We lease palletizing cells to bottlers and cement baggers, mostly by the season, and we want our own palletizing robot arm for them. It stands on the floor, picks whole layers or sacks and puts them down anywhere round it, full circle. It has to carry 470 kg, gripper included, at 3150 mm from its turning axis, with the load's centre up to 100 mm off the middle of the tool flange. The load stays level the whole way, and it stays put if the power drops. It goes out loaded and comes back empty, round the clock. The three big axes should reach at least 65°/s, and it should repeat within half a millimetre.

These units get hosed, dusted with cement and moved several times a year. So IP65, under 2.5 t so the truck crane can lift it in one piece, and one fitter must be able to zero it again on site with tools from his case. The foot gets a 1200 mm square of concrete, and nothing fixed to the base may reach more than 700 mm behind the turning axis. Our grippers are fixed: twelve M12 on a 160 mm circle, in three groups of four at 20° steps, a 125 H7 centring bore 7 mm deep and a 10 H7 locating hole on the same circle.

We need 300 a year, at a build cost under €45,000 without the control cabinet. Our own foundry and machine shop will make it. Bear in mind that we can't grind gear teeth, and that our boring head stops at 100 mm.

The designer's answer:

**What 470 kg at 3150 mm does to the joints**

The reach is split into 500 mm from the turning axis A1 to the shoulder A2, 1300 mm to the elbow A3, 1050 mm to the wrist A5 and 300 mm to the vertical tool axis A6. With everything stretched out level:

- A2: the payload alone gives 470 × 9.81 × 2.65 = 12.2 kNm. With the links it comes to about 20.5 kNm.
- A3: 470 × 9.81 × 1.35 = 6.2 kNm from the payload, and an estimated 8.0 to 8.3 kNm with arm, wrist and offset load.
- A5: 470 × 9.81 × 0.4 = 1.84 kNm with the load 100 mm off centre, and about 2.02 kNm with the wrist's own weight.
- A1 carries no weight as torque, but must swing 470 × 3.15² = 4660 kg m² of payload.

**Keeping the load level: rods or a driven wrist**

Two parallelograms of rods would hold the flange level without a motor. At a 200 mm lever they carry 2020 / 0.2 = 10 kN, which is easy. But they need four rod ends and a pivoted elbow plate, all greased and all in cement dust. I drive A5 instead and let the controller keep the flange level. This costs one more motor and reducer, but the motor is the same as A6's, so no new spare motor is needed.

**Taking the weight off the shoulder**

Without help, A2 would need 20,500 / 265 / 0.85 = 91 Nm of its motor for long periods, more than twice what a motor of this size gives. A steel spring rising from 47 to 64 kN over 288 mm stores about 35 kJ, which is some 135 kg of spring. A hydraulic cylinder with two gas accumulators does it with about 60 kg.

The bore is 80 mm and the rod 40 mm, so the oil acts on 3770 mm². From 125 to about 170 bar it pulls with 47 to 64 kN. With the link level the lever is 201 mm, and it takes about 12 kNm. That leaves 8.5 kNm for the motor.

**A one-sided link arm**

A forked link arm would need a second cheek and a second bearing in line with the first. I put the reducer and link arm on the column's right, and the A2 motor in a deep recess on its left. The price is a side moment: the cylinder pulls about 307 mm outside the middle of the reducer's bearings, so 64 × 0.307 = 20 kNm. The A2 reducer is therefore ordered with main bearings for 30 kNm. A1's peak can add up to 17 kNm, or 37 kNm in all, so the supplier must first allow that as a short peak, or larger bearings must be ordered.

**Drives: two motors for five axes**

Three 8 kW motors (40 Nm holding, 130 Nm peak) drive A1 to A3, and two 3.5 kW motors (20 Nm) drive the wrist. Cycloidal reducers are chosen for their small play, and their own bearings carry the joints. With 85% efficiency:

- A1: 40 × 215 × 0.85 = 7.3 kNm, rated 7 kNm. Its 17 kNm peak asks 93 Nm of the motor.
- A2: 40 × 265 × 0.85 = 9.0 kNm against an estimated 8.7 kNm in the worst pose.
- A3: the same motor and ratio, but the reducer limits it to 8.0 kNm, against 8.0 to 8.3 kNm.
- A5: 20 × 120 × 0.85 = 2.04 kNm; the reducer is rated at 2.0 kNm, against 2.02 kNm.
- A6: the reducer limits it to 1.0 kNm, and it carries no weight.

A1 and A6 need an open middle for cables and the tool's passage, so their motors stand 140 and 151 mm off centre and drive hollow reducers through spur gears of module 2. We have no gear grinder, so these 16MnCr5 gears are hobbed to finished size and case-hardened.

**More than a full turn, and then a stop**

A1 turns ±185°, which a fixed block cannot allow. A pin under the column throws a lever over between two polyurethane buffers inside the drum, and they meet at ±187°. A2, A3 and A5 run on buffers just beyond their working range, except at A5's positive end, where they meet at 79° against a range of 45°. A6 has no hard stop; the controller keeps it within ±350°.

**Castings that the price allows**

At 300 a year a pattern pays for itself, while welded boxes with this many bosses and screw circles would cost hours on every piece. So the five large pieces are sand-cast and milled, with 1.2° of draft and 3 mm of stock on machined faces. Base, column and link arm are ductile iron. The link arm's middle, taken as a box of 366 × 276 mm with a 17 mm wall, has 2130 cm³. About 14 kNm of weight gives 7 MPa there, so its section serves stiffness.

Arm and swing frame are aluminium A356. Iron weighs 2.7 times as much, and A3 has no torque left for that.

The two terminal boxes are cast in A356 too. Most other pieces suit the machine shop: laser-cut covers and plates, turned pins and tubes, milled manifolds. The tool flange is turned from 42CrMo4, 28.5 mm thick, with the gripper's pattern in it.

**Cables out of the way of sacks**

An outside loop round A1 would have to survive 370° of travel among pallets. The leads instead go through the base deck and up an 88 mm tube in the middle of A1. A box on the column holds the board that reads the five resolvers. From there a 48 mm hose runs through the link arm to the arm, and a 26 mm hose goes on to the wrist. The three plug sizes differ, so a power lead fits no resolver socket, and a main motor's power lead fits no wrist motor.

**Putting it together, moving it, zeroing it**

The base gets its cable tube and A1 reducer on a stand, and the column is lowered on. The stop slides in from the side before the two drum halves close. Then come the A1 motor, the link arm with its reducer, the A2 motor, the arm and the wrist, each of the last two built on a bench. The counterbalance is pinned in after them and charged at the end.

For service, the A3 motor comes out behind the elbow cover, and its plugs are reached through a hatch. A motor's brake leaves with it, so before that of A2, A3 or A5 comes out, the gripper is taken off and the joint is put where it can't fall. A2 and A3 are driven gently on to their buffers at −132° and 158°, where the robot's own weight presses them down with about 2.2 and 1.5 kNm. The front eyebolt is unscrewed first, or the arm would come down on it. For A2 the counterbalance's oil is then let out until its gauge shows zero, or it would pull the link arm up with 51 × 0.166 = 8.5 kNm. For A5 the arm slopes down 30°, and the wrist hangs plumb and is strapped to it.

The folded robot hangs from a spreader on three M24 eyebolts, with the gripper off, A2 at −75°, A3 at 155° and the flange level. With the link arm further back, first the elbow and then the link arm itself would stand in a rope's way. The eyebolts don't share evenly. Column, A2 drive, link arm, elbow with arm, and wrist give 621 × 0.09 + 244 × 0.50 + 315 × 0.63 + 201 × 0.86 + 116 × 1.17 = 685 kg m, less about 15 kg m behind A1. So the centre of gravity lies 670 / 2150 = 0.31 m ahead of A1, and about 75 mm to its right. That puts 60% on the front eyebolt, or 1290 kg, and about 580 and 280 kg on the others. An M20 may carry 1200 kg, an M24 1800 kg. The levers are estimates, so the first lift is weighed rope by rope. Four sprung feelers find notches at one known angle each of A1, A2, A3 and A5. A6 is set with a pinned gauge.

**Check against the brief**

- 470 kg at 3150 mm, 100 mm off centre: not shown yet for the loaded-out, empty-back cycle; the mean with acceleration must be worked out, then tested. Gas 10 °C colder than at filling takes 12 × 10 / 293 = 0.4 kNm from the counterbalance, more than A2 has in hand, so its pressure must be set for the season. Missed for holding full load outstretched without pause: A3 is up to 4% over its rating and A5 about 1%. The brief's cycle doesn't seem to ask for it, but that is for the buyer to say, and he hasn't yet. If he needs it, A3 and A5 must get larger reducers, and A2, with only 9.0 − 8.7 = 0.3 kNm left for their weight, a stronger counterbalance. When the arm waits, the controller must set the brakes: that spares the motors, and a reducer at rest doesn't wear.
- Full circle: met, ±185°.
- Load level: met over the working envelope, which asks −139° to 30° of A5's −140° to 45°. Some corners of A2's and A3's own ranges would ask more, so the controller must bar them.
- Load held without power: met. The brakes of A2 and A3 hold 85 × 265 = 22.5 kNm each, against 20.5 kNm (without any counterbalance) and 8.3 kNm. A5's holds 48 × 120 = 5.8 kNm against 2.0 kNm.
- 65°/s: met by gearing, at 84, 78 and 73°/s. The fastest motor turns at 3445 of its 4500 rpm. To be tested under full load.
- Half a millimetre: to be tested. At 3150 mm it is 0.55 arcmin of A1, where no weight takes up the play, so that reducer must be ordered with less.
- Round the clock: open. The life of reducers and bearings must be worked out from the cycle, and so must fatigue in the link arm's fork and the aluminium castings.
- IP65: to be tested. O-rings, shaft seals, foam gaskets and grommets are in place; the drum is only a cover, and those of elbow and hatch have no gasket, so motors and connectors must be ordered to IP65.
- Under 2.5 t: met, 2150 kg.
- Zeroing by one fitter: provided for with a probe and a gauge; to be tried on site.
- Floor space: met. The foot fits in a 1052 mm square, of 1200 mm, and the connector ends 609 mm behind A1, of 700 mm.
- Gripper pattern: met, with twelve M12 on 160 mm in three groups of four at 20° steps, a 125 H7 bore 7 mm deep and a 10 H7 hole.
- €45,000: not costed; bought parts, castings and shop hours must be added up before release. Sand castings, two motor types and unground gears serve it.

Weak spots:

- The holding torques of 40 and 20 Nm are estimates that the motor supplier must confirm.
- A hard stop of A2 can tilt A1 with about 48 kNm (25 kNm peak, 12 kNm from the counterbalance and some 22 kN at 0.5 m), which its reducer supplier must accept. The robot's weight resists only 2150 × 9.81 × 0.526 = 11.1 kNm at the foot's edge, so the eight M24 anchors are reckoned for the full 48 kNm. The squares of their distances from that edge add up to 3.16 m², and the furthest stand 1.0 m from it, so each of these pulls with 48 × 1.0 / 3.16 = 15 kN. Set 210 mm deep in C20/25, such a pair is held by about 81 kN of concrete, 126 mm from the edge of the square, against 30 kN. A loose block 1200 mm square would have to be 1.7 m deep not to tip. The square must therefore be tied by its reinforcement to a floor at least 300 mm thick, which the site's engineer checks for 48 kNm. The brief promises only the square, so the buyer must still be asked for this.
- The first link arms and arms need X-rays for shrinkage, in the link's left wall, by its fork and at the arm's wrist end.
- Base, column and arm take long in the shop and are made one at a time. Whether that yields 300 a year is unknown until their machine hours are set against the shop's.
- The spur gears can warp in hardening and are not ground afterwards, so their play and noise must be checked.
- Pilot bores over 100 mm are finished with an end mill, so each must be gauged to H7.
- After a run into a stop at speed, its buffer is renewed, and on A1 the pin and lever too.

The lifting pose, the steps for taking out a motor and the loads on anchors and floor go out in writing with every robot.

design.py (build123d, millimetres) builds the pieces and their assembly, and ends with product, the parts list, where each made piece names the folder of its shop programs. Its other words: bodies: what moves as one, the first standing still; joins: how the copies of a body hold; joints: a tree, each at 0 in the pose drawn; flexible: thin and springy; stops: copies that meet at the end of a range; loops: pins that close a linkage; couples: gears, screws, belts and cables; followers: pushed along until they touch; cables: drawn only; order: each copy with the way it comes from, and how far; show: about six seconds of the product at work; stands: false if it is held, hung or bolted down; mounted: what a wall, door or bench holds; pushed: stays until it is moved on; yearly: how many are made in a year; spec: the ratings, loads, sizes and flows of such a product; turn: leaves its place by turning; drives: what moves each axis; tools: tool points with their payload; unit: two parts of one bought reducer or screw. Part 1 of 5:

FILE: design.py
"""Five-axis palletizing robot: 470 kg at 3150 mm.

Column, link arm, arm and swing frame are drawn in side view: X forward (along the link), Y up, Z toward the robot's right.
"""
import functools
import math
from bisect import bisect
from itertools import accumulate
from typing import NamedTuple

from build123d import *


def polar(radius, angle, centre=(0, 0)):
    return (centre[0] + radius * math.cos(math.radians(angle)), centre[1] + radius * math.sin(math.radians(angle)))


def evenly(count):
    return tuple((k + 0.5) * 360 / count for k in range(count))


def corners_of(x, y, centre=(0, 0)):
    return [(centre[0] + i * x, centre[1] + j * y) for i, j in ((-1, -1), (1, -1), (1, 1), (-1, 1))]


class ScrewCircle(NamedTuple):
    d: int
    length: int
    pcd: float
    angles: tuple

    def points(self, centre=(0, 0)):
        return [polar(self.pcd / 2, a, centre) for a in self.angles]


class Plug(NamedTuple):
    """An angled round plug with a coupling nut. z = 0 lies on its socket, and the lead leaves along +Y."""
    thread: int
    d: int
    nut: int
    length: int

    @property
    def high(self):
        return self.nut + self.d / 2 - 1


class Motor(NamedTuple):
    """A flange servomotor with brake and resolver. z = 0 is its flange face, and the shaft points to -z."""
    square: int
    diagonal: int
    length: int
    flange: int
    pilot: int
    shaft_d: int
    shaft_length: int
    key: int
    screws: ScrewCircle
    plug: Plug
    sockets: tuple
    rotor_d: int
    stator_d: int
    levels: tuple  # heights: the rotor's magnets from and to, the rear bearing from and to, and the end of the brake
    rotor_holes: tuple = ()  # one under each pole lightens the rotor: their diameter and circle


class Reducer(NamedTuple):
    """A cycloidal reducer. z = 0 is the face of its case flange; the spigot points to -z, the output to +z."""
    flange_d: int
    flange: int
    body_d: int
    spigot: int
    length: int
    carrier_d: int
    pilot: int
    input_d: int
    case_screws: ScrewCircle
    output_screws: ScrewCircle
    ratio: float
    hollow: int = 0
    capped: bool = False


class Stage(NamedTuple):
    """Pinion and centre gear in front of a hollow reducer, and the cable tube that passes through them."""
    pinion: int
    wheel: int
    width: int
    screws: ScrewCircle
    tube_d: int
    tube_bore: int
    tube_length: int
    seal_d: int

    @property
    def offset(self):
        return MODULE * (self.pinion + self.wheel) / 2


# Axes, with the controller's angles
A2_AT = (500, 1045)
LINK_LENGTH, ARM_LENGTH = 1300, 1050
WRIST_OUT, WRIST_DOWN = 300, 257.5
A1_RANGE, A2_RANGE, A3_RANGE, A6_RANGE = (-185, 185), (-130, 20), (0, 155), (-350, 350)
A5_RANGE = (-140, 45)  # keeps the flange level all over the working envelope, which asks -139 to 30
A1_POSE, A2_POSE, A3_POSE = 62, -118, 101
A5_POSE = -(A2_POSE + A3_POSE)
PAYLOAD = 470

# Foundry and machine shop
DRAFT, STOCK, LEAD_IN = 1.2, 3, 1
PLAY = 0.04  # a pilot or pin is so much under its size
BUSH_GRIP, RACE_GRIP, JOURNAL_GRIP = 0.08, 0.04, 0.012  # interference of a bush (u6), of an outer ring (P7) and of an inner ring (k5)
PITCH = {3: 0.5, 5: 0.8, 6: 1, 8: 1.25, 10: 1.5, 12: 1.75, 14: 1.5, 16: 2, 17: 1, 18: 1.5, 20: 2.5, 22: 1.5, 23: 1, 27: 2, 40: 1.5}
CLEARANCE = {3: 3.2, 5: 5.5, 6: 6.6, 8: 9, 10: 11, 12: 13.5, 16: 17.5, 20: 22, 24: 25}
POINT = 140  # drill point
DOWEL_D, DOWEL_HOLE, DOWEL_GRIP = 10, 14, 0.02  # a diamond pin: its shank (p6) is pressed to the floor of its hole
DOWEL_HEAD, DOWEL_LAND, DOWEL_FLANK = 9.9, 2.5, 30  # its head: diameter, width of the two lands, and the angle of the flats to the line through them
DOWEL_PROUD, DOWEL_SOCKET = 11.5, 12  # length of its head, and depth of the reducer's hole, whose floor keeps it from working out
DOWEL_LENGTH = DOWEL_HOLE + DOWEL_PROUD
OIL_PLUG, GAUGE_PLUG, CARTRIDGE, NIPPLE = (18, 12), (14, 10), (14, 10, 16), (6, 6, 11)  # thread, length in the hole, length proud
FEELER, NOTCH = (5, 65), (10, 3, 6)  # a cartridge's feeler at rest: diameter, reach; the cone that it finds: mouth, pilot hole, depth
BONDED_SEAL = {6: (6.7, 11, 1), 8: (8.7, 13, 1)}  # under the head of a screw that passes a sealed wall: bore, outside, thickness
EARTH_SCREW, CAP_RIB, CAP_WALL = (8, 12), 0.65, 2.5
BLOCK, BLOCK_FLOOR, BLOCK_SCREW, BLOCK_SCREWS = (60, 50, 30), 8, (8, 20), [(-17, 0), (17, 0)]  # block buffer, struck on its face
ABUTMENT = 52  # backs a block buffer; its thickness at the root

# Motors: IEC flanges FF215 and FF165. All have ten poles, whose thin yoke leaves room for a wide rotor
POLES = 10
MAIN_PLUG, WRIST_PLUG, RESOLVER_PLUG = Plug(40, 46, 18, 80), Plug(23, 27, 14, 56), Plug(17, 21, 13, 44)  # three sizes, so that no lead fits another's socket
MAIN_MOTOR = Motor(190, 250, 265, 16, 180, 32, 58, 10, ScrewCircle(12, 35, 215, evenly(4)), MAIN_PLUG, (25, -36), 116, 174, (34, 170, 180, 196, 241))
WRIST_MOTOR = Motor(160, 200, 235, 14, 130, 24, 50, 8, ScrewCircle(10, 30, 165, evenly(4)), WRIST_PLUG, (20, -25), 90, 132, (31, 147, 157, 171, 211), (14, 54))
MOTOR_PILOT, MOTOR_CAP, KEY_PROUD, KEY_ROOM = 4, 30, 3, 0.3
SHAFT_SHOULDER = MOTOR_PILOT + 2  # a pinion that is drawn up to it runs clear of the housing
SOCKET_NECK, SOCKET_THREAD, SOCKET_BACK, MOTOR_SEAM, CAP_SCREW = 8, 10, 62, 1.5, (8.5, 11, 4)  # the end cap's screws: head, counterbore, key
END_SCREW, END_WASHER, INPUT_FLOOR = (8, 20), (38, 4), 5
CORD, THIN_CORD, SQUEEZED = 3, 2.5, 0.8  # O-rings, and the share of the cord that a groove leaves
SPIGOT_SEAL, TUBE_SEAL, ADAPTER_SEAL = 12, 14, 8  # where their grooves lie on a spigot, a cable tube and the motor adapter

# Reducers, at catalogue sizes for their torques
A1 = Reducer(580, 35, 490, 25, 185, 430, 200, 156, ScrewCircle(16, 60, 536, evenly(24)), ScrewCircle(20, 70, 320, evenly(18)), 53.75, 102, True)
A2 = Reducer(500, 35, 420, 60, 181, 360, 180, 50, ScrewCircle(16, 60, 460, evenly(24)), ScrewCircle(20, 70, 286, evenly(18)), 265, 0, True)
A3 = Reducer(396, 23, 330, 25, 113, 288, 120, 50, ScrewCircle(12, 45, 364, evenly(24)), ScrewCircle(16, 50, 240, evenly(18)), 265)
A5 = Reducer(250, 20, 205, 45, 70, 176, 70, 40, ScrewCircle(8, 35, 230, evenly(16)), ScrewCircle(12, 40, 130, evenly(12)), 120)
A6 = Reducer(250, 22, 205, 61, 8, 184, 110, 104, ScrewCircle(8, 35, 230, tuple(a + k * 20 for a in (15, 195) for k in range(-2, 5))),
             ScrewCircle(12, 75, 160, (50, 70, 170, 190, 290, 310)), 63, 69)
REDUCER_PILOT, A2_FACE_RING, RING_LEAD_IN = 5, 190, 3
A1_DRAIN = Plane((A1.body_d / 2, 0, A1.length - 22), (0, 0, 1), (1, 0, 0))  # between the lower bearing and the seal
A6_ZERO, A6_SCREW_RING = (polar(A6.case_screws.pcd / 2, 125), 10), (14, 2)  # a gauge is pinned in this hole and in the flange's locating hole; O-ring round each output screw
A5_WASHER = (13, 24, 2.5)  # spreads a head's load on the aluminium

# Spur stages
MODULE, BACKLASH = 2, 0.04
A1_STAGE = Stage(28, 112, 26, ScrewCircle(8, 25, 132, evenly(8)), 100, 88, 306, 120)
A6_STAGE = Stage(59, 92, 20, ScrewCircle(6, 20, 88, evenly(6)), 68, 60, 156, 85)  # sets the motor so far aside that it passes the arm
GEAR_WEB, GEAR_PILOT, GEAR_RIM, PINION_HUB = 9, 3, 14, 48
A1_GEAR_AT, PINION_BORE, PINION_HOLES = 531, 39, (20, [polar(38, angle) for angle in evenly(6)])
PINION_BEARING, PINION_BALLS = (50, 80, 16), (65, 74, 9)  # ball bearing 6010; its outer ring slides in the column
COLLAR, COLLAR_PLAY, SEAL_WIDE, TUBE_LAND = 6, 0.2, 10, 22

# Base frame; its front is -Y
FOOT_R, PAD_REACH, PAD_WIDE, PAD_HIGH, PAD_PROUD = 503, 525, 320, 56, 5
ANCHOR_OUT, ANCHOR_SIDE, ANCHOR_SEAT = 474, 110, 50
ANCHOR, ANCHOR_WASHER, ANCHOR_NUT = (24, 84), (25, 44, 4), (36, 21.5)  # the studs are set in the foundation, and drawn from the floor up
DRUM_R, DRUM_SHEET, DRUM_FOOT, DRUM_TOP, DRUM_GAP = 434, 2, 125, 542, 1
DECK, DECK_WALL = 150, 20
WINDOW_WIDE, WINDOW_LOW, WINDOW_HIGH = 260, 48, 114
PEDESTAL, PEDESTAL_PLATE, PEDESTAL_R = 305, 40, (250, 220)
BASE_RIB, BASE_RIB_LOW, BASE_RIB_ANGLES, BASE_APRON = 22, 24, (-22, 22), (345, 360)
DRUM_SCREW, DRUM_SCREW_ANGLES = (6, 12), (-84, 0, 84)
DRUM_SCREW_HIGH = (DRUM_FOOT + DECK) / 2
DECK_HOLE = (0, 304, 72)  # way for the harness
BRACKET_SHEET, BRACKET_WIDE, BRACKET_FOOT, BRACKET_BACK, BRACKET_SEAT, BRACKET_BEND = 6, 212, 352, 411, DECK + 5, 6
BRACKET_SCREWS, BRACKET_SCREW = [(x, 378) for x in (-80, 80)], (10, 30)
BOX_HIGH, BASE_EARTH = 347, (90, 300, DECK - 2)

# A1 stop, inside the drum on the base's +X. A pin under the column throws a lever over from one buffer to the other, which leaves more than a full turn
STOP_PLATE, STOP_SEAT, STOP_PAD = 20, DECK + 5, 20
STOP_FOOT, STOP_SCREWS, STOP_SCREW = (268, 400, 194, 150), corners_of(30, 174, (320, 0)), (16, 45)  # X from and to, half widths inside and outside
STOP_WALL, WALL_HALF, WALL_SHOULDER, WALL_TOP = 372, 160, 465, (40, 510)
CHEEK_AT, CHEEK, STOP_BLOCK_HIGH = 128, (96, 70, 285), 420  # width at foot and top, height
LEVER_AT, LEVER_LONG, LEVER_HUB, LEVER_HEAD, LEVER_FLANK, LEVER_SWING = 215, 290, 32, 24, (185, 280), 17
LEVER_SCREW, LEVER_THREAD, LEVER_SCREW_HEAD, LEVER_SPACER = (25, 50), (20, 27), (36, 16, 12), (26, 38, 29)  # shoulder screw ISO 7379
STOP_PIN_AT, STOP_PIN, STOP_COLLAR, STOP_THREAD = (0, 547, 335), (36, 67), (56, 8, 50), (27, 30)  # the collar's diameter, height and flats

# Terminal boxes, one on the base and one on the column
BOX = (250, 150, 90)
BOX_WALL, BOX_FLOOR, BOX_CORNER, BOX_STOCK, LID = 7, 8, 16, 2, 5
LID_SCREWS, LID_SCREW = corners_of(BOX[0] / 2 - 14, BOX[1] / 2 - 14), (5, 16)
GASKET, GASKET_RIM, GASKET_CORNER = 3, 10, 26
LID_SPACER = (5.3, 8, 2)  # the lid comes to rest on these, with the foam squeezed by a third
BOX_SCREWS, BOX_SCREW = corners_of(86, 48), (6, 16)
BOX_HOLE, BOX_GROMMET_HEAD = (-58, 0, 72), 84
POWER_D, WRIST_POWER_D, SIGNAL_D, EARTH_D = 13, 10, 7, 6
HOSE_D, THIN_HOSE_D, HOSE_THREAD, GLAND_NUT = 48, 26, 63, (70, 7)
# Ways through the grommets: X, Y, cable
BASE_WAYS = [(17, -9, POWER_D), (0, -9, POWER_D), (-17, -9, POWER_D), (20, 8, WRIST_POWER_D), (6, 8, WRIST_POWER_D), (-8, 8, SIGNAL_D), (4, -25, EARTH_D)]
COLUMN_WAYS = [(-18, -12, POWER_D), (-18, 6, WRIST_POWER_D), (-2, -2, WRIST_POWER_D), (0, 24, SIGNAL_D), (16, 12, SIGNAL_D), (16, -10, SIGNAL_D), (2, -24, EARTH_D)]
GLAND_WAYS = [(-11, 0, POWER_D), (-3.5, -12, WRIST_POWER_D), (-3.5, 12, WRIST_POWER_D), (8.5, -11.5, SIGNAL_D), (14.5, 0, SIGNAL_D), (8.5, 11.5, SIGNAL_D)]
HOSE_WAYS = [(-9, -13.5, POWER_D), (10, -13, SIGNAL_D), (0, 10, THIN_HOSE_D)]
THIN_WAYS = [(-6, -4, WRIST_POWER_D), (-4.5, 7.5, SIGNAL_D), (6, -4, WRIST_POWER_D), (4.5, 7.5, SIGNAL_D)]
ARM_WAYS = [(0, -5, POWER_D), (0, 8, SIGNAL_D)]
GLAND_GROMMET, HOSE_GROMMET, THIN_GROMMET = (HOSE_D - 8, HOSE_D + 2), (HOSE_D + 2, HOSE_D + 14), (THIN_HOSE_D + 2, THIN_HOSE_D + 6)  # hole and head
BOARD, BOARD_AT, BOARD_SEAT = (120, 100, 1.6), (48, 0), 20
BOARD_HOLES, BOARD_SCREW = corners_of(BOARD[0] / 2 - 5, BOARD[1] / 2 - 5), (3, 8)
BOARD_SOCKETS = [(-40, 36 - 14 * k) for k in range(6)]  # the data line, then the five resolvers
MOTOR_SOCKET, DATA_SOCKET = ((-50, 0), 71, 86), ((56, 22), 28, 28)  # place and cut-out
SOCKET_RIM, SOCKET_FLANGE, CONNECTOR_SCREW, ROBOT_REAR = 14, 4, (5, 10), 609
EARTH_AT, EARTH_BOLT, EARTH_HEX = (56, -40), (8, 25), (13, 5.3, 6.8)  # across flats, head, nut
HOLDER_SCREWS, HOLDER_SCREW, HOLDER_FOOT = [(-28, 0), (28, 0)], (8, 20), 8
CLIP_SCREW, CLIP_FOOT, CLIP_SIDE, CLIP_TURNS = (6, 16), 6, 26, (-12, -6, 90)
HOLDER_HALF, CLIP_HALF, GLAND_LONG = 16, 10, 14

# Rotating column
A1_FACE = PEDESTAL + A1.length
DISC_R, DISC_UNDER, DISC_RIM, DISC_TOP = 440, 545, 576, 590
A1_MOTOR_FACE = 875
GEAR_ROOM, WELL_FLOOR, A1_OIL = 564, 592, (-15, -128)
MOTOR_SHELF, MOTOR_STEM = (204, 842, 868), (96, 128)  # width, from and to; bore and outside
COLUMN_LEFT, COLUMN_RIGHT, COLUMN_WEB, COLUMN_WALL = -230, 150, 22, 19
COLUMN_SIDE = [(418, 560), (432, 735, 110), (600, 812), (600, 1100), (440, 1300), (352, 1293), (-215, 975, 650), (-440, 955, 45), (-502, 840, 300), (-536, 700, 300),
               (-536, 602, 10), (-400, 602, 20), (-370, 560)]
LEFT_POCKETS = [[(400, 1294, 20), (-218, 949, 650), (-440, 927, 20), (-440, 817, 20), (-128, 827, 690), (400, 1081, 20)],
                [(440, 1081, 20), (-132, 809, 710), (-440, 799, 20), (-440, 693, 20), (-31, 699, 1190), (440, 854, 20)],
                [(560, 875, 20), (-29, 681, 1210), (-440, 675, 20), (-440, 500, 20), (63, 500, 20), (560, 797, 20)],
                [(40, 465, 20), (700, 465, 20), (700, 859, 20)]]
RIGHT_POCKETS = [[(400, 1294, 20), (20, 1082, 20), (20, 900, 20), (400, 900, 20)], [(414, 878, 20), (20, 878, 20), (20, 500, 20), (392, 500, 20)]]
RIB, RIB_EDGE, POCKET_BLEND = 18, 6, 10
TOWER = [(108, 160), (112, 0), (108, -166, 155), (-170, -166, 200), (-450, -256), (-600, -256), (-600, 160)]  # in plan: X, Z
TOWER_FOOT = (-54, 166, 46)  # centre, radius and blend
WELL = [(92, 131, 130), (92, -147, 140), (-305, -147, 135), (-305, 131, 135)]
TAIL_ROOM = [(-150, 131), (-150, -142), (-385, -210, 30), (-560, -210), (-560, 131)]
COLUMN_ROOM = [(150, WELL_FLOOR), (150, 1270), (-250, 1080), (-312, 945, 20), (-428, 934, 30), (-484, 832, 280), (-516, 698, 280), (-516, 622, 15), (-390, 622, 30), (-350, WELL_FLOOR, 30)]
DUCT = (1030, -36, 46)  # from the well to the A2 motor: Y, Z, bore
BARREL_R, BARREL_RIM, BARREL_FACE, BARREL_MOUTH, BARREL_SKIRT = 295, 278, -160, 182, 264
BARREL_SHAPE = [(0, COLUMN_LEFT), (BARREL_RIM, COLUMN_LEFT), (BARREL_R - 3, -110, 500), (BARREL_R, 0), (BARREL_R - 4, COLUMN_RIGHT, 6), (0, COLUMN_RIGHT)]
BARREL_SLANT = 6.8  # the rim falls away toward the front
BARREL_STUBS = (78, 188, 258)
A2_MOTOR_FACE, A2_OUTPUT = -26, 14
PIVOT_AT, PIVOT_BOSS, PIVOT_FACE = (-417, 866), (80, 56), 407
PIVOT_TUBE = (108, 152)  # carries the boss on through the tail to the far wall: bore and outside
TAIL_CAP = (62, 78)  # hole and head
COLUMN_BOX_AT, COLUMN_BOX_SEAT = (-368, 692), COLUMN_RIGHT + 4
COLUMN_HOLDER_AT, COLUMN_HOLDER_SEAT = (-30, 600), 452
A2_ABUTMENT, A2_BLOCKS = (256, 374, 218), (286, 188)  # behind A2: radius from and to, top; radius and Z of its two buffers
A2_POST, A2_CARTRIDGE = (304, 248), 234  # its outer end rises beside the link arm's hub: radius from, top; Z of its cartridge
A1_CARTRIDGE = (0, DISC_RIM + 4, -STOP_WALL - STOP_PLATE / 2)
EYEBOLTS, EYEBOLT, EYEBOLT_SEAT = [(-120, 577, -360), (100, 578, 320), (A2_AT[0], A2_AT[1] + 290, 60)], 24, 54  # the folded robot hangs on these from a spreader, with A2 at -75 and A3 at 155 to clear the ropes

# Link arm. Rows: X, Y from and to, Z from and to, fullness outside and inside
LINK_MID, LINK_WALL = 325, 17
LINK_ROWS = [(-130, -262, 250, 240, 490, 5, 2.6), (0, -280, 268, 238, 508, 5, 2.6), (150, -250, 252, 238, 521, 5, 2.6), (340, -210, 220, 240, 528, 5, 2.6),
             (700, -178, 188, 244, 520, 4.6, 2.6), (950, -162, 176, 252, 500, 4.6, 2.6), (1130, -172, 184, 264, 484, 4.6, 2.6), (LINK_LENGTH, -206, 206, 276, 468, 5, 3)]
HUB_R, HUB_ROOM, HUB_LIP, HUB_TOP, HUB_EDGE = 303, A2.flange_d / 2 + 5, 165, 354, 26
A2_FACE, A2_OIL = A2_OUTPUT + A2.length, [polar(150, angle) for angle in (180, 150)]  # a tube is screwed in to drain and to fill
SCOOP = [(-75, -340), (20, -170, 300), (62, 20, 140), (-20, 128, 60), (-200, 128), (-200, 340), (-400, 340), (-400, -340)]
SCOOP_SLOPE = 14
EYE_AT, FORK_R, FORK_ROOT, FORK_OUT = (-45, 200), 72, ((140, 120), 100), 518
BALANCE_Z, FORK_GAP = 440, 56
FORK_SLOT = [(-140, 110), (0, 126, 30), (30, 200, 40), (120, 300), (-140, 300)]
HOSE_DOOR = (-24, 140, 378, 486)  # Y, width, Z from and to
HEAD_FACE, HEAD_ROOM, HEAD_WALL, HEAD_POCKET = 302, 176, 26, 158
LINK_PADS = [(190, 30, 70, 140, 530), (985, 10, 56, 110, 502)]  # X, Y, length, width, Z of the face
LINK_FLUTE = ((290, 42, 527), (930, 4, 502), 60)  # its ends and its radius
LINK_CAP_AT, LINK_CAP = (578, 0, 238), (36, 44)
HUB_GAP, HUB_GAP_ENDS = 222, [(48, -55), (202, 55)]  # the abutment runs in this gap of the hub's rim: its roof; direction and offset of its two ends
LINK_LUGS, LUG_TIP, STOP_R = (181, 163), 205, 275
LUG_BRIDGE, A3_CARTRIDGE = (250, 278, 212), 228  # radius from and to, tip; Z of its cartridge
LINK_BOSS, LINK_RIBS, LINK_RIB = (1142, 176, 262), (55, -65), (270, 470, 250, 190)  # X from and to, Z of root and tip
LINK_EARTH = (0, 84)  # in the pocket at the elbow

# Arm
ARM_MID, ARM_WALL = 66, 16
ARM_ROWS = [(0, -243, 243, -130, 212, 4, 3.8), (120, -220, 243, -123, 206, 4, 3.6), (220, -164, 236, -108, 196, 3.8, 3.3), (330, -114, 226, -92, 184, 3.6, 3),
            (555, -76, 198, -72, 162, 3.4, 2.9), (785, -106, 170, -62, 148, 3.4, 3), (930, -144, 158, -56, 142, 3.8, 3.2), (ARM_LENGTH, -158, 158, -50, 140, 4, 3.2)]
A3_FACE, ELBOW_BOSS = 262, 207
RECESS_R, RECESS_FLOOR, RECESS_MOUTH, RECESS_LEDGE, RECESS_RIM, COVER_SHEET = 136, -66, 129, 16, -114, 2
COVER_SCREWS, COVER_LUG = ScrewCircle(5, 12, 244, (75, 180, 285)), 12  # the A3 motor passes between their lugs
ADAPTER_D, ADAPTER_THICK, ADAPTER_PASS, ADAPTER_SCREWS = 290, 33, 256, ScrewCircle(8, 35, 272, evenly(8))
ADAPTER_SINK = (14, 12)
A3_MOTOR_FACE = A3_FACE - A3.spigot - 2 - ADAPTER_THICK
ARM_STEP, ARM_STEP_R, ARM_END_ROOM, ARM_END_WALL, ARM_END_POCKET = 32, 168, 108, 22, 88
ARM_CAP_AT, ARM_CAP, END_CAP_AT = (822, 22, -64), (50, 60), (*polar(126, 235, (ARM_LENGTH, 0)), 136)
HATCH_AT, HATCH, HATCH_SCREWS = (345, 62, 194), (110, 142), ScrewCircle(5, 12, 128, evenly(4))  # a hand reaches the A3 motor's plugs through it: opening and cover
A3_OIL, A3_OIL_HIGH, A3_OIL_WAY = (90, 270), A3_FACE - A3.spigot - 1, (8, 150)  # filler and drain with the arm level; the way's diameter and inner radius
ARM_LUGS, ARM_LUG_Z, ARM_EYEBOLT = [(9, 278, 52), (322, 238, 44)], (-20, 46, 86), (12, 16)  # lifting lugs: X, top, width; Z from, of the thread, to
ARM_HOLDER_AT, ARM_HOLDER_SEAT, ARM_HOLDER_TURN = (285, 178), 204, -20
ARM_CLIPS = [(560, 72, 170), (840, 24, 154)]
ARM_GROMMET_AT, GROMMET = (478, 70, 176), (40, 50)  # hole and head
BUFFER_D, BUFFER_HIGH, BUFFER_FLOOR, BUFFER_SCREW = 46, 36, 20, (12, 40)
WRIST_BUFFER = (*polar(200, 212, (ARM_LENGTH, 0)), -42)
ARM_NOTCHES = [(ARM_LENGTH - 72, 108, 84), (*polar(166, -14, WRIST_BUFFER), 148)]  # room for the swing frame's neck at both ends of its travel: X, Y, radius
A3_ABUTMENTS, A3_ABUTMENT, A3_BLOCKS = [(160, -77), (339, 77)], (170, 312, 246), 220  # direction and offset; radius from and to, top; Z of the buffers
A5_ABUTMENT, A5_ABUTMENT_TIP, A5_BLOCK = (86, 168, 69, 127, 30), -70, (98, -36)  # in the upper notch: direction, offset, radius from and to, thickness; radius and Z of its buffer
WRIST_LUG, A5_CARTRIDGE = (163, 174, 205, -94), -78  # direction, radius from and to, tip; Z of its cartridge

# Swing frame
FRAME_HUB_R, FRAME_LEFT, A5_MOTOR_FACE, FRAME_RECESS, FRAME_WALL, A5_MOTOR_TURN = 135, -104, -92, 106, 29, 160
FRAME_NECK = [(-40, -112, 30), (120, -186, 100), (270, -186, 24), (270, -110, 24), (196, -68, 40), (66, 126, 30), (-40, 0, 30)]
NECK_POCKET, NECK_FLOOR = [(50, -132, 6), (124, -170, 80), (196, -170, 8), (196, -88, 8), (180, -76, 40), (132, -2, 4), (112, -78, 125)], -70
NECK_ROOF, NECK_DOOR, NECK_BLEND = -17, (124, -136, 36), 20  # the neck is a closed box: Z of its roof; X, Y and diameter of the core's way out; its blend into the A6 housing
HOUSING_R, HOUSING_LOW, HOUSING_TOP, HOUSING_STEP = 134, -243, -86, (-170, 2)
A6_FACE, A6_MOTOR_FACE, A6_GEAR_ROOM, MOTOR_PAD = -221, -75, -102, 166
PINION_CHAMBER, PINION_WELL = (134, 88, -131), (48, -143)  # diameter, width of its neck, Y of its floor; room for the end screw
FRAME_CLIP = (WRIST_OUT - 68, 84, HOUSING_TOP - 5)  # X, Z, Y of its seat, over the wall of the oil room
A6_OIL, A5_OIL = (WRIST_OUT + 52, 46), (150, 255)  # X and Z; angles on the hub
A6_DRAIN = Plane((WRIST_OUT + HOUSING_R, -145, 0), (0, 0, 1), (1, 0, 0))  # lies lowest when A5 tips the flange back

# Tool flange: 12 x M12 on 160, centring bore 125 H7, locating hole 10 H7
FLANGE_D, FLANGE_CENTRING, FLANGE_RELIEF = 195, (125, 7), (108, 14)
FLANGE_THICK = WRIST_DOWN + A6_FACE - A6.length
TOOL_SCREWS = ScrewCircle(12, 16, 160, tuple(a + k for a in (0, 120, 240) for k in (-30, -10, 10, 30)))
FLANGE_LOCATOR = (10, 10)

# Counterbalance, along its own Z from the pivot; Y lies along the pins
CYLINDER_D, CYLINDER_BORE, ROD_D = 100, 80, 40
FILLING_BAR, SAFETY_BAR = 125, 220  # the oil's pressure with the link arm upright, and at most
EYE_BEARING, EYE_ROLLERS, NIPPLE_ANGLE = (50, 80, 40), (60, 72, 30), 75  # roller bearing SL04 5010
SNAP_RING, BEARING_SEAT, SNAP_ROOM = (78, 86, 2.5), 30, 90  # WRE 80, one on each side of the seat
SPACER_D, SPACER_LONG = EYE_ROLLERS[0], 13  # the inner ring is clamped between two
PIN_LENGTH, PIN_HEAD, PIN_PULLER = 146, (94, 8), (12, 16)
PIN_GROOVE, PIN_SCREW, PIN_SCREW_ANGLES = (44, 126, 8), (12, 40), (90, 120)  # root, depth of the set screw below the head, width
CONE_TIP = 3
FOOT_BALL, FOOT_WIDE, FOOT_FLATS, FOOT_SHOULDER, FOOT_END, FOOT_THREAD = 136, 60, 66, 78, 104, 85
SHIM = (FOOT_THREAD + 1, CYLINDER_D, 1)  # between foot and tube; each leaf that is peeled off turns the accumulators by 9 degrees
TUBE_END, TUBE_THREAD, TUBE_THREAD_LONG, BIG_PITCH, RELIEF = 490, 98, 34, 2, 5
TUBE_SPIGOT = (94, 12)  # carries the O-ring against the head: diameter and length
HEAD_D, HEAD_TO, HEAD_FLAT, HEAD_PORT, GALLERY = 134, 572, 58, 518, (64, 532)
BALL_FLAT, ROD_LIP, SEAL_BITE, ROD_BITE = 3, ROD_D + 0.5, 2, 1.3
ROD_BUSH, ROD_SEAL, WIPER = (50, 20), (48, 8), (48, 5)  # diameters and widths
BUSH_BORE = ROD_D + 0.09  # closes to 40.02 when it is pressed in, which leaves 0.07 to the plated rod
PISTON_AT, PISTON_LONG, PISTON_SEAL = 110, 68, (66, 24, 9)
ROD_THREAD, ROD_ENDS = 27, (46, 40)
ROD_FLATS, SPANNER_HOLES = (36, 20), (8, 10, [(-28, 0), (28, 0)])  # piston and eye are tightened against the flats, with thread locker
EYE_BALL, EYE_WIDE, EYE_FLATS, EYE_SHANK = 114, 38, 72, (50, 108)  # the shank swings clear in the fork's cast slot
MANIFOLD, MANIFOLD_EDGE = (106, 64, 52), 4  # out from the head, across, along
MANIFOLD_SCREWS, MANIFOLD_SCREW = corners_of(16, 21), (8, 120)
OIL_WAY, CROSS_WAY, PORT_SEAL, GAUGE_OUT = 10, 8, (14, 2.5), 100
ACCUMULATOR_D, ACCUMULATOR_LONG, ACCUMULATOR_OUT, ACCUMULATOR_THREAD = 160, 262, 138, (22, 14)
BREATHER_AT, BREATHER_WAY = 62, (10, -28)  # a filter under the foot vents the room behind the piston: Z; diameter and X of its way


# ---------------------------------------------------------------- features

def outline(corners):
    """A face through corners (x, y), or (x, y, size) where they are rounded; a negative size bevels the corner."""
    with BuildSketch() as face:
        Polygon(*[c[:2] for c in corners], align=None)
        for x, y, size in (c for c in corners if len(c) == 3):
            (fillet if size > 0 else chamfer)(face.vertices().sort_by_distance((x, y, 0))[0], abs(size))
    return face.sketch


def level(z, x=0, y=0, down=False):
    """A plane square to Z at (x, y, z) that looks along +Z, or along -Z."""
    return Plane((x, y, z), (1, 0, 0), (0, 0, -1 if down else 1))


def upright(y, x=0, z=0, down=False):
    """A plane square to Y at (x, y, z) that looks along +Y, or along -Y."""
    return Plane((x, y, z), (1, 0, 0), (0, -1 if down else 1, 0))


def turn(corners, at=Plane.XY, mode=Mode.ADD):
    """Revolves corners (radius, height) about the normal of a plane."""
    return revolve(Plane(at.origin, at.x_dir, -at.y_dir) * outline(corners), Axis(at.origin, at.z_dir), mode=mode)


def ring(bore, outside, low, high, at=Plane.XY, mode=Mode.ADD):
    return turn([(bore / 2, low), (outside / 2, low), (outside / 2, high), (bore / 2, high)], at, mode)


def slope(length):
    return abs(length) * math.tan(math.radians(DRAFT))


def drafted(sketch, root, tip, edge=0):
    """A sketch drawn out from Z = root to Z = tip with the foundry's draft, its far edge rounded."""
    with BuildPart() as prism:
        extrude(sketch, abs(tip - root), taper=DRAFT)
        if edge:
            fillet(prism.edges().group_by(Axis.Z)[-1], edge)
    return Pos(0, 0, root) * (prism.part if tip > root else prism.part.mirror(Plane.XY))


def boss(at, radius, root, tip, edge=3, mode=Mode.ADD):
    """A round cast boss along Z, of this radius at its tip."""
    corners = [(0, root), (radius + 2 * slope(tip - root), root), (radius, tip, edge) if edge else (radius, tip), (0, tip)]
    return turn(corners, level(0, *at[:2]), mode)


def plan(corners, low, high):
    """An outline in X and Z, drawn out along Y."""
    with BuildPart() as prism:
        extrude(Plane.XZ.offset(-high) * outline(corners), high - low, dir=(0, -1, 0))
    return prism.part


def sink(corners, at, points):
    """Cuts a turned hollow, given as (radius, depth), at points on the plane of a face."""
    with BuildPart() as tool:
        turn([(r, -depth) for r, depth in corners])
    with Locations(at), Locations(*points):
        add(tool.part, mode=Mode.SUBTRACT)


def drill(at, points, d, depth, blind=False):
    sink([(0, 0), (d / 2, 0), (d / 2, depth), (0, depth + blind * d / 2 / math.tan(math.radians(POINT / 2)))], at, points)


def thread_depth(d, engaged):
    """Depth of thread and of core hole for a screw that goes in so far."""
    return engaged + 2 * PITCH[d], engaged + 4.5 * PITCH[d]


def tap(at, points, d, engaged):
    """Blind tapped holes."""
    (full, deep), core = thread_depth(d, engaged), (d - PITCH[d]) / 2
    sink([(0, 0), (d / 2, 0), (d / 2, full), (core, full), (core, deep), (0, deep + core / math.tan(math.radians(POINT / 2)))], at, points)


def seat(at, d, depth):
    """A fitted bore with its lead-in."""
    sink([(0, 0), (d / 2 + LEAD_IN, 0), (d / 2, LEAD_IN), (d / 2, depth), (0, depth)], at, [(0, 0)])


def radial(radius, angle, z, centre=(0, 0)):
    """A plane that looks outward from an axis along Z."""
    return Plane((*polar(radius, angle, centre), z), (0, 0, 1), (*polar(1, angle), 0))


def bar(angle, offset, inner, outer, wide, centre=(0, 0)):
    """The plan of a lug that lies along a radius, or so far to its left."""
    return rounded_block(polar(offset, angle + 90, polar((inner + outer) / 2, angle, centre)), outer - inner, wide, 5, angle)


def flank(angle, offset, side, radius, z, root, centre=(0, 0), thick=ABUTMENT):
    """The plane on the left (1) or right (-1) side of an abutment, which leans with its draft."""
    at = polar(offset + side * (thick / 2 - slope(z - root)), angle + 90, polar(radius, angle, centre))
    return Plane((*at, z), (*polar(1, angle), 0), (*polar(side, angle + 90), math.copysign(slope(1), z - root)))


def block_holes(at):
    tap(at, BLOCK_SCREWS, BLOCK_SCREW[0], BLOCK_SCREW[1] - BLOCK_FLOOR)


def cartridge_hole(at, wall):
    """The thread of a zeroing cartridge, drilled through for its feeler."""
    tap(at.offset(1), [(0, 0)], CARTRIDGE[0], CARTRIDGE[1] + 1)
    drill(at, [(0, 0)], CARTRIDGE[0] - PITCH[CARTRIDGE[0]], wall)


def zero_notch(at):
    mouth, pilot, deep = NOTCH
    sink([(0, -1), (mouth / 2 + 1, -1), (0, mouth / 2)], at, [(0, 0)])
    drill(at, [(0, 0)], pilot, deep, blind=True)


def ring_bore(sealed, cord):
    """The bore of an O-ring, and the root of its groove, on a round that seals in this diameter."""
    return round(sealed - 2 * SQUEEZED * cord)


def groove(sealed, cord, middle, outside):
    """Corners of that groove, rising along Z."""
    root, half = ring_bore(sealed, cord) / 2, round(0.68 * cord, 1)
    return [(outside, middle - half), (root, middle - half), (root, middle + half), (outside, middle + half)]


def skim(at, d, over=STOCK + 1, points=((0, 0),)):
    """Takes the stock off a round face."""
    sink([(0, 0), (d / 2, 0), (d / 2, -over), (0, -over)], at, points)


def chamfered(radius, low, high, size=LEAD_IN):
    """Corners of a round from low to high with both edges broken; a negative size breaks those of a bore."""
    step = abs(size) * (1 if high > low else -1)
    return [(radius - size, low), (radius, low + step), (radius, high - step), (radius - size, high)]


def dowel_point(reducer):
    """The dowel that clocks a link on the reducer's output."""
    return (reducer.pilot / 4 + reducer.output_screws.pcd / 4 - 2, 0)


def output_face(reducer, at, wall):
    """The face that a reducer's output is screwed to: screw holes through the wall, and the dowel's hole."""
    drill(at, reducer.output_screws.points(), CLEARANCE[reducer.output_screws.d], wall)
    drill(at, [dowel_point(reducer)], DOWEL_D, DOWEL_HOLE, blind=True)


def case_face(reducer, at, depth):
    """The seat of a reducer's case: a bore for the spigot, and the tapped circle."""
    seat(at, reducer.body_d, depth)
    tap(at, reducer.case_screws.points(), reducer.case_screws.d, reducer.case_screws.length - reducer.flange)


# ---------------------------------------------------------------- sculpted bodies

def section(x, y0, y1, z0, z1, upper, lower, mid, lean):
    """The outline across X: y0 to y1 wide at the parting mid, z0 to z1 high."""
    y, half, edges = (y0 + y1) / 2, (y1 - y0) / 2, []
    for high, power in ((z1 - mid, upper), (z0 - mid, lower)):
        inward = min(lean * abs(high), 0.6 * half)
        turns = [k * math.pi / 400 for k in range(401)]
        rise = [abs(math.sin(t)) ** (2 / power) if 0 < k < 400 else 0 for k, t in enumerate(turns)]
        fine = [Vector(x, y + (half - inward * r) * math.copysign(abs(math.cos(t)) ** (2 / power), math.cos(t)), mid + high * r) for t, r in zip(turns, rise)]
        run = [0, *accumulate((b - a).length for a, b in zip(fine, fine[1:]))]
        spots = [(bisect(run, s := run[-1] * k / 16) - 1, s) for k in range(1, 16)]
        points = [fine[0], *(fine[i] + (fine[i + 1] - fine[i]) * ((s - run[i]) / (run[i + 1] - run[i])) for i, s in spots), fine[-1]]
        ways = [Vector(0, -inward, way * high).normalized() * (run[-1] / 16) for way in (1, -1)]
        edges.append(Edge.make_spline(points, ways, parameters=list(range(17)), scale=False))
    return Wire(edges)


def hub_end(row, way, mid):
    """Rows that close a body beyond this row as if its section were turned about the joint's axis."""
    x, y0, y1, z0, z1, upper, lower = row
    rows = []
    for f in (0.99, 0.97, 0.93, 0.87, 0.8, 0.7, 0.6, 0.5, 0.4, 0.3, 0.2, 0.1):
        out = math.sqrt(1 - f * f)
        high, low = ((1 - out ** n) ** (1 / n) for n in (upper, lower))
        rows.append((x + way * out * y1, y0 * f, y1 * f, mid + (z0 - mid) * low, mid + (z1 - mid) * high, 2 + (upper - 2) * (0.5 + f / 2), 2 + (lower - 2) * (0.5 + f / 2)))
    return rows[::way]


def even(rows, count=36):
    """Rows at even steps, on curves that pass through the given ones and never overshoot them."""
    steps = [math.hypot(b[0] - a[0], max(abs(v - u) for u, v in zip(a[1:5], b[1:5]))) for a, b in zip(rows, rows[1:])]
    rates = [[(v - u) / h for u, v in zip(a, b)] for a, b, h in zip(rows, rows[1:], steps)]
    slopes = [rates[0], *([2 * p * q / (p + q) if p * q > 0 else 0 for p, q in zip(a, b)] for a, b in zip(rates, rates[1:])), rates[-1]]
    out = []
    for i in range(count):
        s, k = i * sum(steps) / (count - 1), 0
        while k < len(steps) - 1 and s > steps[k]:
            s, k = s - steps[k], k + 1
        t, h = s / steps[k], steps[k]
        out.append([(1 + 2 * t) * (1 - t) ** 2 * a + t * (1 - t) ** 2 * h * p + t * t * (3 - 2 * t) * b + t * t * (t - 1) * h * q
                    for a, b, p, q in zip(rows[k], rows[k + 1], slopes[k], slopes[k + 1])])
    return out


def body(rows, mid, wall=0, start=False, end=False):
    """A smooth solid along X through rows, or with wall the room inside it; start and end close it round a joint's axis."""
    rows, first, last = [(x, y0 + wall, y1 - wall, z0 + wall, z1 - wall, *n) for x, y0, y1, z0, z1, *n in rows], rows[0][0], rows[-1][0]
    rows = even((hub_end(rows[0], -1, mid) if start else []) + rows + (hub_end(rows[-1], 1, mid) if end else []))
    near = [(rows[max(k - 1, 0)], rows[min(k + 1, len(rows) - 1)]) for k in range(len(rows))]
    steep = [min(math.hypot(1, abs(b[2] - a[2]) / (b[0] - a[0])), 4) for a, b in near]
    sections = [section(*row, mid, slope(1.4) * s) for row, s in zip(rows, steep)]
    seams = [0, *(bisect([row[0] for row in rows], x) for x in (first, (first + last) / 2, last) if start and end), len(rows) - 1]
    return Part() + [Solid.make_loft(sections[a:b + 1]) for a, b in zip(seams, seams[1:])]


# ---------------------------------------------------------------- base frame

ANCHORS = [polar(x, a, polar(ANCHOR_OUT, a - 90)) for a in (0, 90, 180, 270) for x in (-ANCHOR_SIDE, ANCHOR_SIDE)]
DRUM_SEAT = DRUM_R - DRUM_SHEET
DRUM_SCREWS = [Plane((*polar(DRUM_SEAT, side + a), DRUM_SCREW_HIGH), (0, 0, 1), (*polar(1, side + a), 0)) for side in (-90, 90) for a in DRUM_SCREW_ANGLES]
UNDER_DECK = DECK - DECK_WALL


def rounded_block(at, length, width, radius, angle=0):
    """A rounded rectangle, for a pad, a rib or a pocket."""
    with BuildSketch() as block:
        with Locations(Pos(*at[:2]) * Rot(0, 0, angle)):
            RectangleRounded(length, width, radius)
    return block.sketch


def base_pad():
    """One of the four anchor pads, with a scallop round each bolt."""
    with BuildPart() as pad:
        side = [(DRUM_R - 60, -STOCK), (PAD_REACH + 1, -STOCK), (PAD_REACH, PAD_HIGH, 8), (DRUM_R + 16, DRUM_FOOT - 2, 8), (DRUM_R - 60, DRUM_FOOT - 2)]
        extrude(Plane.YZ * outline(side), PAD_WIDE, both=True)
        add(drafted(rounded_block((0, PAD_REACH - 100), PAD_WIDE, 210, 14), -STOCK, DECK), mode=Mode.INTERSECT)
        for x in (-ANCHOR_SIDE, ANCHOR_SIDE):
            add(drafted(rounded_block((x, ANCHOR_OUT + 40), ANCHOR_SEAT + 10, ANCHOR_SEAT + 90, 28), DECK, PAD_HIGH + STOCK), mode=Mode.SUBTRACT)
    return pad.part


def base_hollow():
    """The open underside, with ribs from the pedestal to the skirt and a pocket in each pad."""
    plate, skirt, circle = PEDESTAL - PEDESTAL_PLATE - STOCK, DRUM_R - 14, A1.output_screws.pcd / 2
    with BuildPart() as pocket:
        side = [(skirt - 40, -10), (PAD_REACH - 22, -10), (PAD_REACH - 24, PAD_HIGH - 10, 10), (skirt + 16, DRUM_FOOT - 20, 10), (skirt - 40, DRUM_FOOT - 20)]
        extrude(Plane.YZ * outline(side), ANCHOR_SIDE, both=True)
        add(drafted(rounded_block((0, PAD_REACH - 80), 2 * ANCHOR_SIDE - 90, 130, 14), -10, DECK), mode=Mode.INTERSECT)
    with BuildPart() as hollow:
        turn([(0, -10), (FOOT_R - 46, -10), (FOOT_R - 48, 14, -4), (skirt + 4, 26, -5), (skirt, UNDER_DECK, -7), (BASE_APRON[1] + 1, UNDER_DECK, -5), (BASE_APRON[1] - 2, WINDOW_LOW - 8, -2),
              (BASE_APRON[0] + 2, WINDOW_LOW - 8, -2), (BASE_APRON[0] - 1, UNDER_DECK), (PEDESTAL_R[0] + 10, UNDER_DECK, -6), (PEDESTAL_R[0] + 7, BASE_RIB_LOW, -3),
              (PEDESTAL_R[0] - 10, BASE_RIB_LOW, -3), (PEDESTAL_R[0] - 16, UNDER_DECK), (PEDESTAL_R[1] - 14, plate + 8, -5), (circle + 26, plate + 8), (circle + 20, plate),
              (circle - 20, plate), (circle - 34, plate + 14), (0, plate + 14)])
        extrude(Plane.XZ.offset(-PEDESTAL_R[0]) * outline([(-50, 0), (50, 0), (46, UNDER_DECK - 30, 30), (-46, UNDER_DECK - 30, 30)]), 40, both=True)
        for angle in (k * 90 + a for k in range(4) for a in BASE_RIB_ANGLES):
            add(drafted(rounded_block(polar(PEDESTAL_R[0] + 110, angle), 226, BASE_RIB, 10, angle), DECK, BASE_RIB_LOW + 4, 4), mode=Mode.SUBTRACT)
        with PolarLocations(0, 4):
            add(pocket.part)
    return hollow.part


@functools.cache
def base_skin():
    """The base frame as it leaves the sand, with its machining stock and without its windows."""
    top, ledge = PEDESTAL + STOCK, DRUM_FOOT + 2
    with BuildPart() as frame:
        turn([(0, PAD_PROUD), (FOOT_R, PAD_PROUD), (FOOT_R - 1, 28, 14), (DRUM_R + 16, WINDOW_LOW - 2, 16), (DRUM_R + 8, ledge, 4), (DRUM_SEAT + STOCK, ledge),
              (DRUM_SEAT + STOCK - 1, DECK), (PEDESTAL_R[0] + 6, DECK, -7), (PEDESTAL_R[1], top), (0, top)])
        with PolarLocations(0, 4):
            add(base_pad())
        for point in BRACKET_SCREWS:
            boss(point, 20, DECK - 5, BRACKET_SEAT + STOCK)
        for point in STOP_SCREWS:
            boss(point, STOP_PAD, DECK - 5, STOP_SEAT + STOCK)
        add(base_hollow(), mode=Mode.SUBTRACT)
        boss((0, 0), A1_STAGE.tube_bore / 2 + 2, top + 1, PEDESTAL - PEDESTAL_PLATE, 0, Mode.SUBTRACT)
        boss(DECK_HOLE, DECK_HOLE[2] / 2, DECK + 1, UNDER_DECK - 1, 0, Mode.SUBTRACT)
    return frame.part


@functools.cache
def base_windows():
    """The four windows in the skirt, between the pads."""
    with BuildPart() as windows:
        for angle in evenly(4):
            with BuildSketch(Plane((*polar(DRUM_R - 45, angle), (WINDOW_LOW + WINDOW_HIGH) / 2), (*polar(1, angle + 90), 0), (*polar(1, angle), 0))):
                RectangleRounded(WINDOW_WIDE, WINDOW_HIGH - WINDOW_LOW, 8)
            extrude(amount=80)
    return windows.part


def make_base_frame():
    with BuildPart() as frame:
        add(base_skin())
        add(base_windows(), mode=Mode.SUBTRACT)
        skim(level(0, down=True), 3 * FOOT_R)
        skim(level(PEDESTAL - PEDESTAL_PLATE, down=True), A1.output_screws.pcd + 44)
        skim(level(PEDESTAL), 2 * PEDESTAL_R[0])
        seat(level(PEDESTAL), A1.pilot, REDUCER_PILOT + 1)
        seat(level(PEDESTAL - REDUCER_PILOT - 1), A1_STAGE.tube_d + 2 * COLLAR, COLLAR - 1)
        output_face(A1, level(PEDESTAL), PEDESTAL_PLATE)
        ring(2 * DRUM_SEAT, 2 * DRUM_SEAT + 40, DRUM_FOOT, DECK + 1, mode=Mode.SUBTRACT)
        skim(level(PAD_HIGH), ANCHOR_SEAT, points=ANCHORS)
        drill(level(PAD_HIGH), ANCHORS, CLEARANCE[ANCHOR[0]], PAD_HIGH)
        skim(level(BRACKET_SEAT), 44, points=BRACKET_SCREWS)
        drill(level(BRACKET_SEAT), BRACKET_SCREWS, BRACKET_SCREW[0], BRACKET_SEAT - UNDER_DECK)
        skim(face_at(BASE_EARTH), 28)
        skim(level(STOP_SEAT), 2 * STOP_PAD + 4, points=STOP_SCREWS)
        tap(level(STOP_SEAT), STOP_SCREWS, STOP_SCREW[0], STOP_SCREW[1] - STOP_PLATE)
        drill(face_at(BASE_EARTH), [(0, 0)], EARTH_SCREW[0], BASE_EARTH[2] - UNDER_DECK)
        for at in DRUM_SCREWS:
            tap(at, [(0, 0)], DRUM_SCREW[0], DRUM_SCREW[1] - DRUM_SHEET)
    return frame.part

# ---------------------------------------------------------------- A1 stop

STOP_FLOOR, LEVER_X = STOP_SEAT + STOP_PLATE, STOP_WALL - LEVER_SPACER[2] - STOP_PLATE
STOP_BLOCK_AT = (LEVER_X + STOP_PLATE / 2, STOP_BLOCK_HIGH)
CHEEK_HOLES = [(STOP_BLOCK_AT[0], STOP_BLOCK_AT[1] + x) for x, _ in BLOCK_SCREWS]
A1_NOTCH = upright(WALL_TOP[1], 0, STOP_PLATE / 2)


def mirrored(corners):
    """The corners on +X, followed by their mirror images."""
    return corners + [(-x, *rest) for x, *rest in corners[::-1]]


def make_stop_foot():
    inner, outer, wide, narrow = STOP_FOOT
    with BuildPart() as foot:
        extrude(outline([(inner, -wide, 8), (STOP_WALL, -wide, 8), (outer, -narrow, 8), (outer, narrow, 8), (STOP_WALL, wide, 8), (inner, wide, 8)]), STOP_PLATE)
        drill(level(STOP_PLATE), STOP_SCREWS, CLEARANCE[STOP_SCREW[0]], STOP_PLATE)
    return foot.part


def stop_wall_outline():
    return outline(mirrored([(WALL_HALF, STOP_FLOOR), (WALL_HALF, WALL_SHOULDER, 8), (*WALL_TOP, 8)]))


def make_stop_wall():
    """Carries the lever, and on its top the zero notch of A1. Y is the height above the floor."""
    with BuildPart() as wall:
        extrude(stop_wall_outline(), STOP_PLATE)
        drill(level(STOP_PLATE), [(0, LEVER_AT)], LEVER_THREAD[0], STOP_PLATE)
        zero_notch(A1_NOTCH)
    return wall.part


def make_stop_cheek():
    """Backs a buffer; its corner is cut for the wall's weld. Y is the height above the floor."""
    foot, top, high = CHEEK
    with BuildPart() as cheek:
        extrude(outline([(STOP_WALL - foot, STOP_FLOOR), (STOP_WALL, STOP_FLOOR, -12), (STOP_WALL, STOP_FLOOR + high), (STOP_WALL - top, STOP_FLOOR + high, 8)]), STOP_PLATE)
        drill(level(STOP_PLATE), CHEEK_HOLES, BLOCK_SCREW[0], STOP_PLATE)
    return cheek.part


def make_stop_lever():
    """Each flank lies flat on its buffer when the lever has swung that way."""
    swing = math.radians(LEVER_SWING)
    flanks = [((CHEEK_AT - BLOCK[2] - y * math.sin(swing)) / math.cos(swing), y) for y in LEVER_FLANK]
    with BuildPart() as lever:
        with BuildSketch():
            add(outline(mirrored([(LEVER_HUB, 0), (*flanks[0], 20), flanks[1]])))
            Circle(LEVER_HUB)
            with Locations((0, LEVER_LONG)):
                Circle(LEVER_HEAD)
        extrude(amount=STOP_PLATE)
        drill(level(STOP_PLATE), [(0, 0)], LEVER_SCREW[0], STOP_PLATE)
    return lever.part


def make_stop_pin():
    """z = 0 bears on the column, and the nose points to +Z."""
    (nose, length), (collar, high, flats), (thread, engaged) = STOP_PIN, STOP_COLLAR, STOP_THREAD
    with BuildPart() as pin:
        turn([(0, -engaged), *male_end(thread, 0, -engaged)[::-1], (collar / 2, 0), (collar / 2, high), (nose / 2 + 3, high), (nose / 2, high + 3),
              *chamfered(nose / 2, 0, length, 2)[2:], (0, length)])
        for side in (-1, 1):
            extrude(outline(corners_of(collar / 2, collar / 2, (0, side * (flats + collar) / 2))), high, mode=Mode.SUBTRACT)
    return pin.part


# ---------------------------------------------------------------- rotating column

A1_MOTOR_AT = -A1_STAGE.offset
A2_WALL = A2_OUTPUT - A2_MOTOR_FACE
PIVOT_HEAD = PIVOT_FACE + EYE_BEARING[2] + 2 * SPACER_LONG
PIVOT_DEPTH = PIVOT_FACE - PIVOT_HEAD + PIN_LENGTH + 1  # the pin's head bears on its spacer, and its end stays clear of the floor
COLUMN_BOX_SCREWS = [(COLUMN_BOX_AT[0] + x, COLUMN_BOX_AT[1] + y) for x, y in BOX_SCREWS]
COLUMN_BOX_HOLE = (COLUMN_BOX_AT[0] + BOX_HOLE[0], COLUMN_BOX_AT[1])
A2_FLANKS = [Plane(flank(180, 0, side, *A2_BLOCKS, 0, A2_AT).location * Rot(0, 0, 90)) for side in (1, -1)]
A1_ZERO, A2_ZERO = upright(A1_CARTRIDGE[1], *A1_CARTRIDGE[::2]), radial(A2_ABUTMENT[1] - slope(A2_CARTRIDGE), 180, A2_CARTRIDGE, A2_AT)
STOP_PIN_SEAT, EYEBOLT_SEATS = upright(STOP_PIN_AT[1], *STOP_PIN_AT[::2], down=True), [upright(y, x, z) for x, y, z in EYEBOLTS]
DISC_THICK, A2_ZERO_WALL = DISC_TOP - DISC_UNDER - 5, A2_ABUTMENT[1] - A2_POST[0] - STOCK


def pin_screw(pin, head, angle, out):
    """The plane, so far out from a balance pin, on which its set screw goes in."""
    return radial(out, angle, head - PIN_GROOVE[1], pin)


PIN_SCREW_OUT = PIN_GROOVE[0] / 2 + 0.5 + PIN_SCREW[1]
PIVOT_SCREW, FORK_SCREW = pin_screw(PIVOT_AT, PIVOT_HEAD, PIN_SCREW_ANGLES[0], PIN_SCREW_OUT), pin_screw(EYE_AT, FORK_OUT, PIN_SCREW_ANGLES[1], PIN_SCREW_OUT)


def both_ways(sketch, left, right):
    """A side outline drawn out to both sides of the parting."""
    with BuildPart() as slab:
        add(drafted(sketch, 0, left))
        add(drafted(sketch, 0, right))
    return slab.part


def column_pockets():
    """The pockets between the ribs. The tower of the A1 well stands in them."""
    with BuildPart() as pockets:
        for corners in LEFT_POCKETS:
            add(drafted(outline(corners), COLUMN_LEFT - 1, -COLUMN_WEB / 2, POCKET_BLEND))
        for corners in RIGHT_POCKETS:
            add(drafted(outline(corners), COLUMN_RIGHT + 1, COLUMN_WEB / 2, POCKET_BLEND))
        add(plan(TOWER, 450, 1400), mode=Mode.SUBTRACT)
    return pockets.part
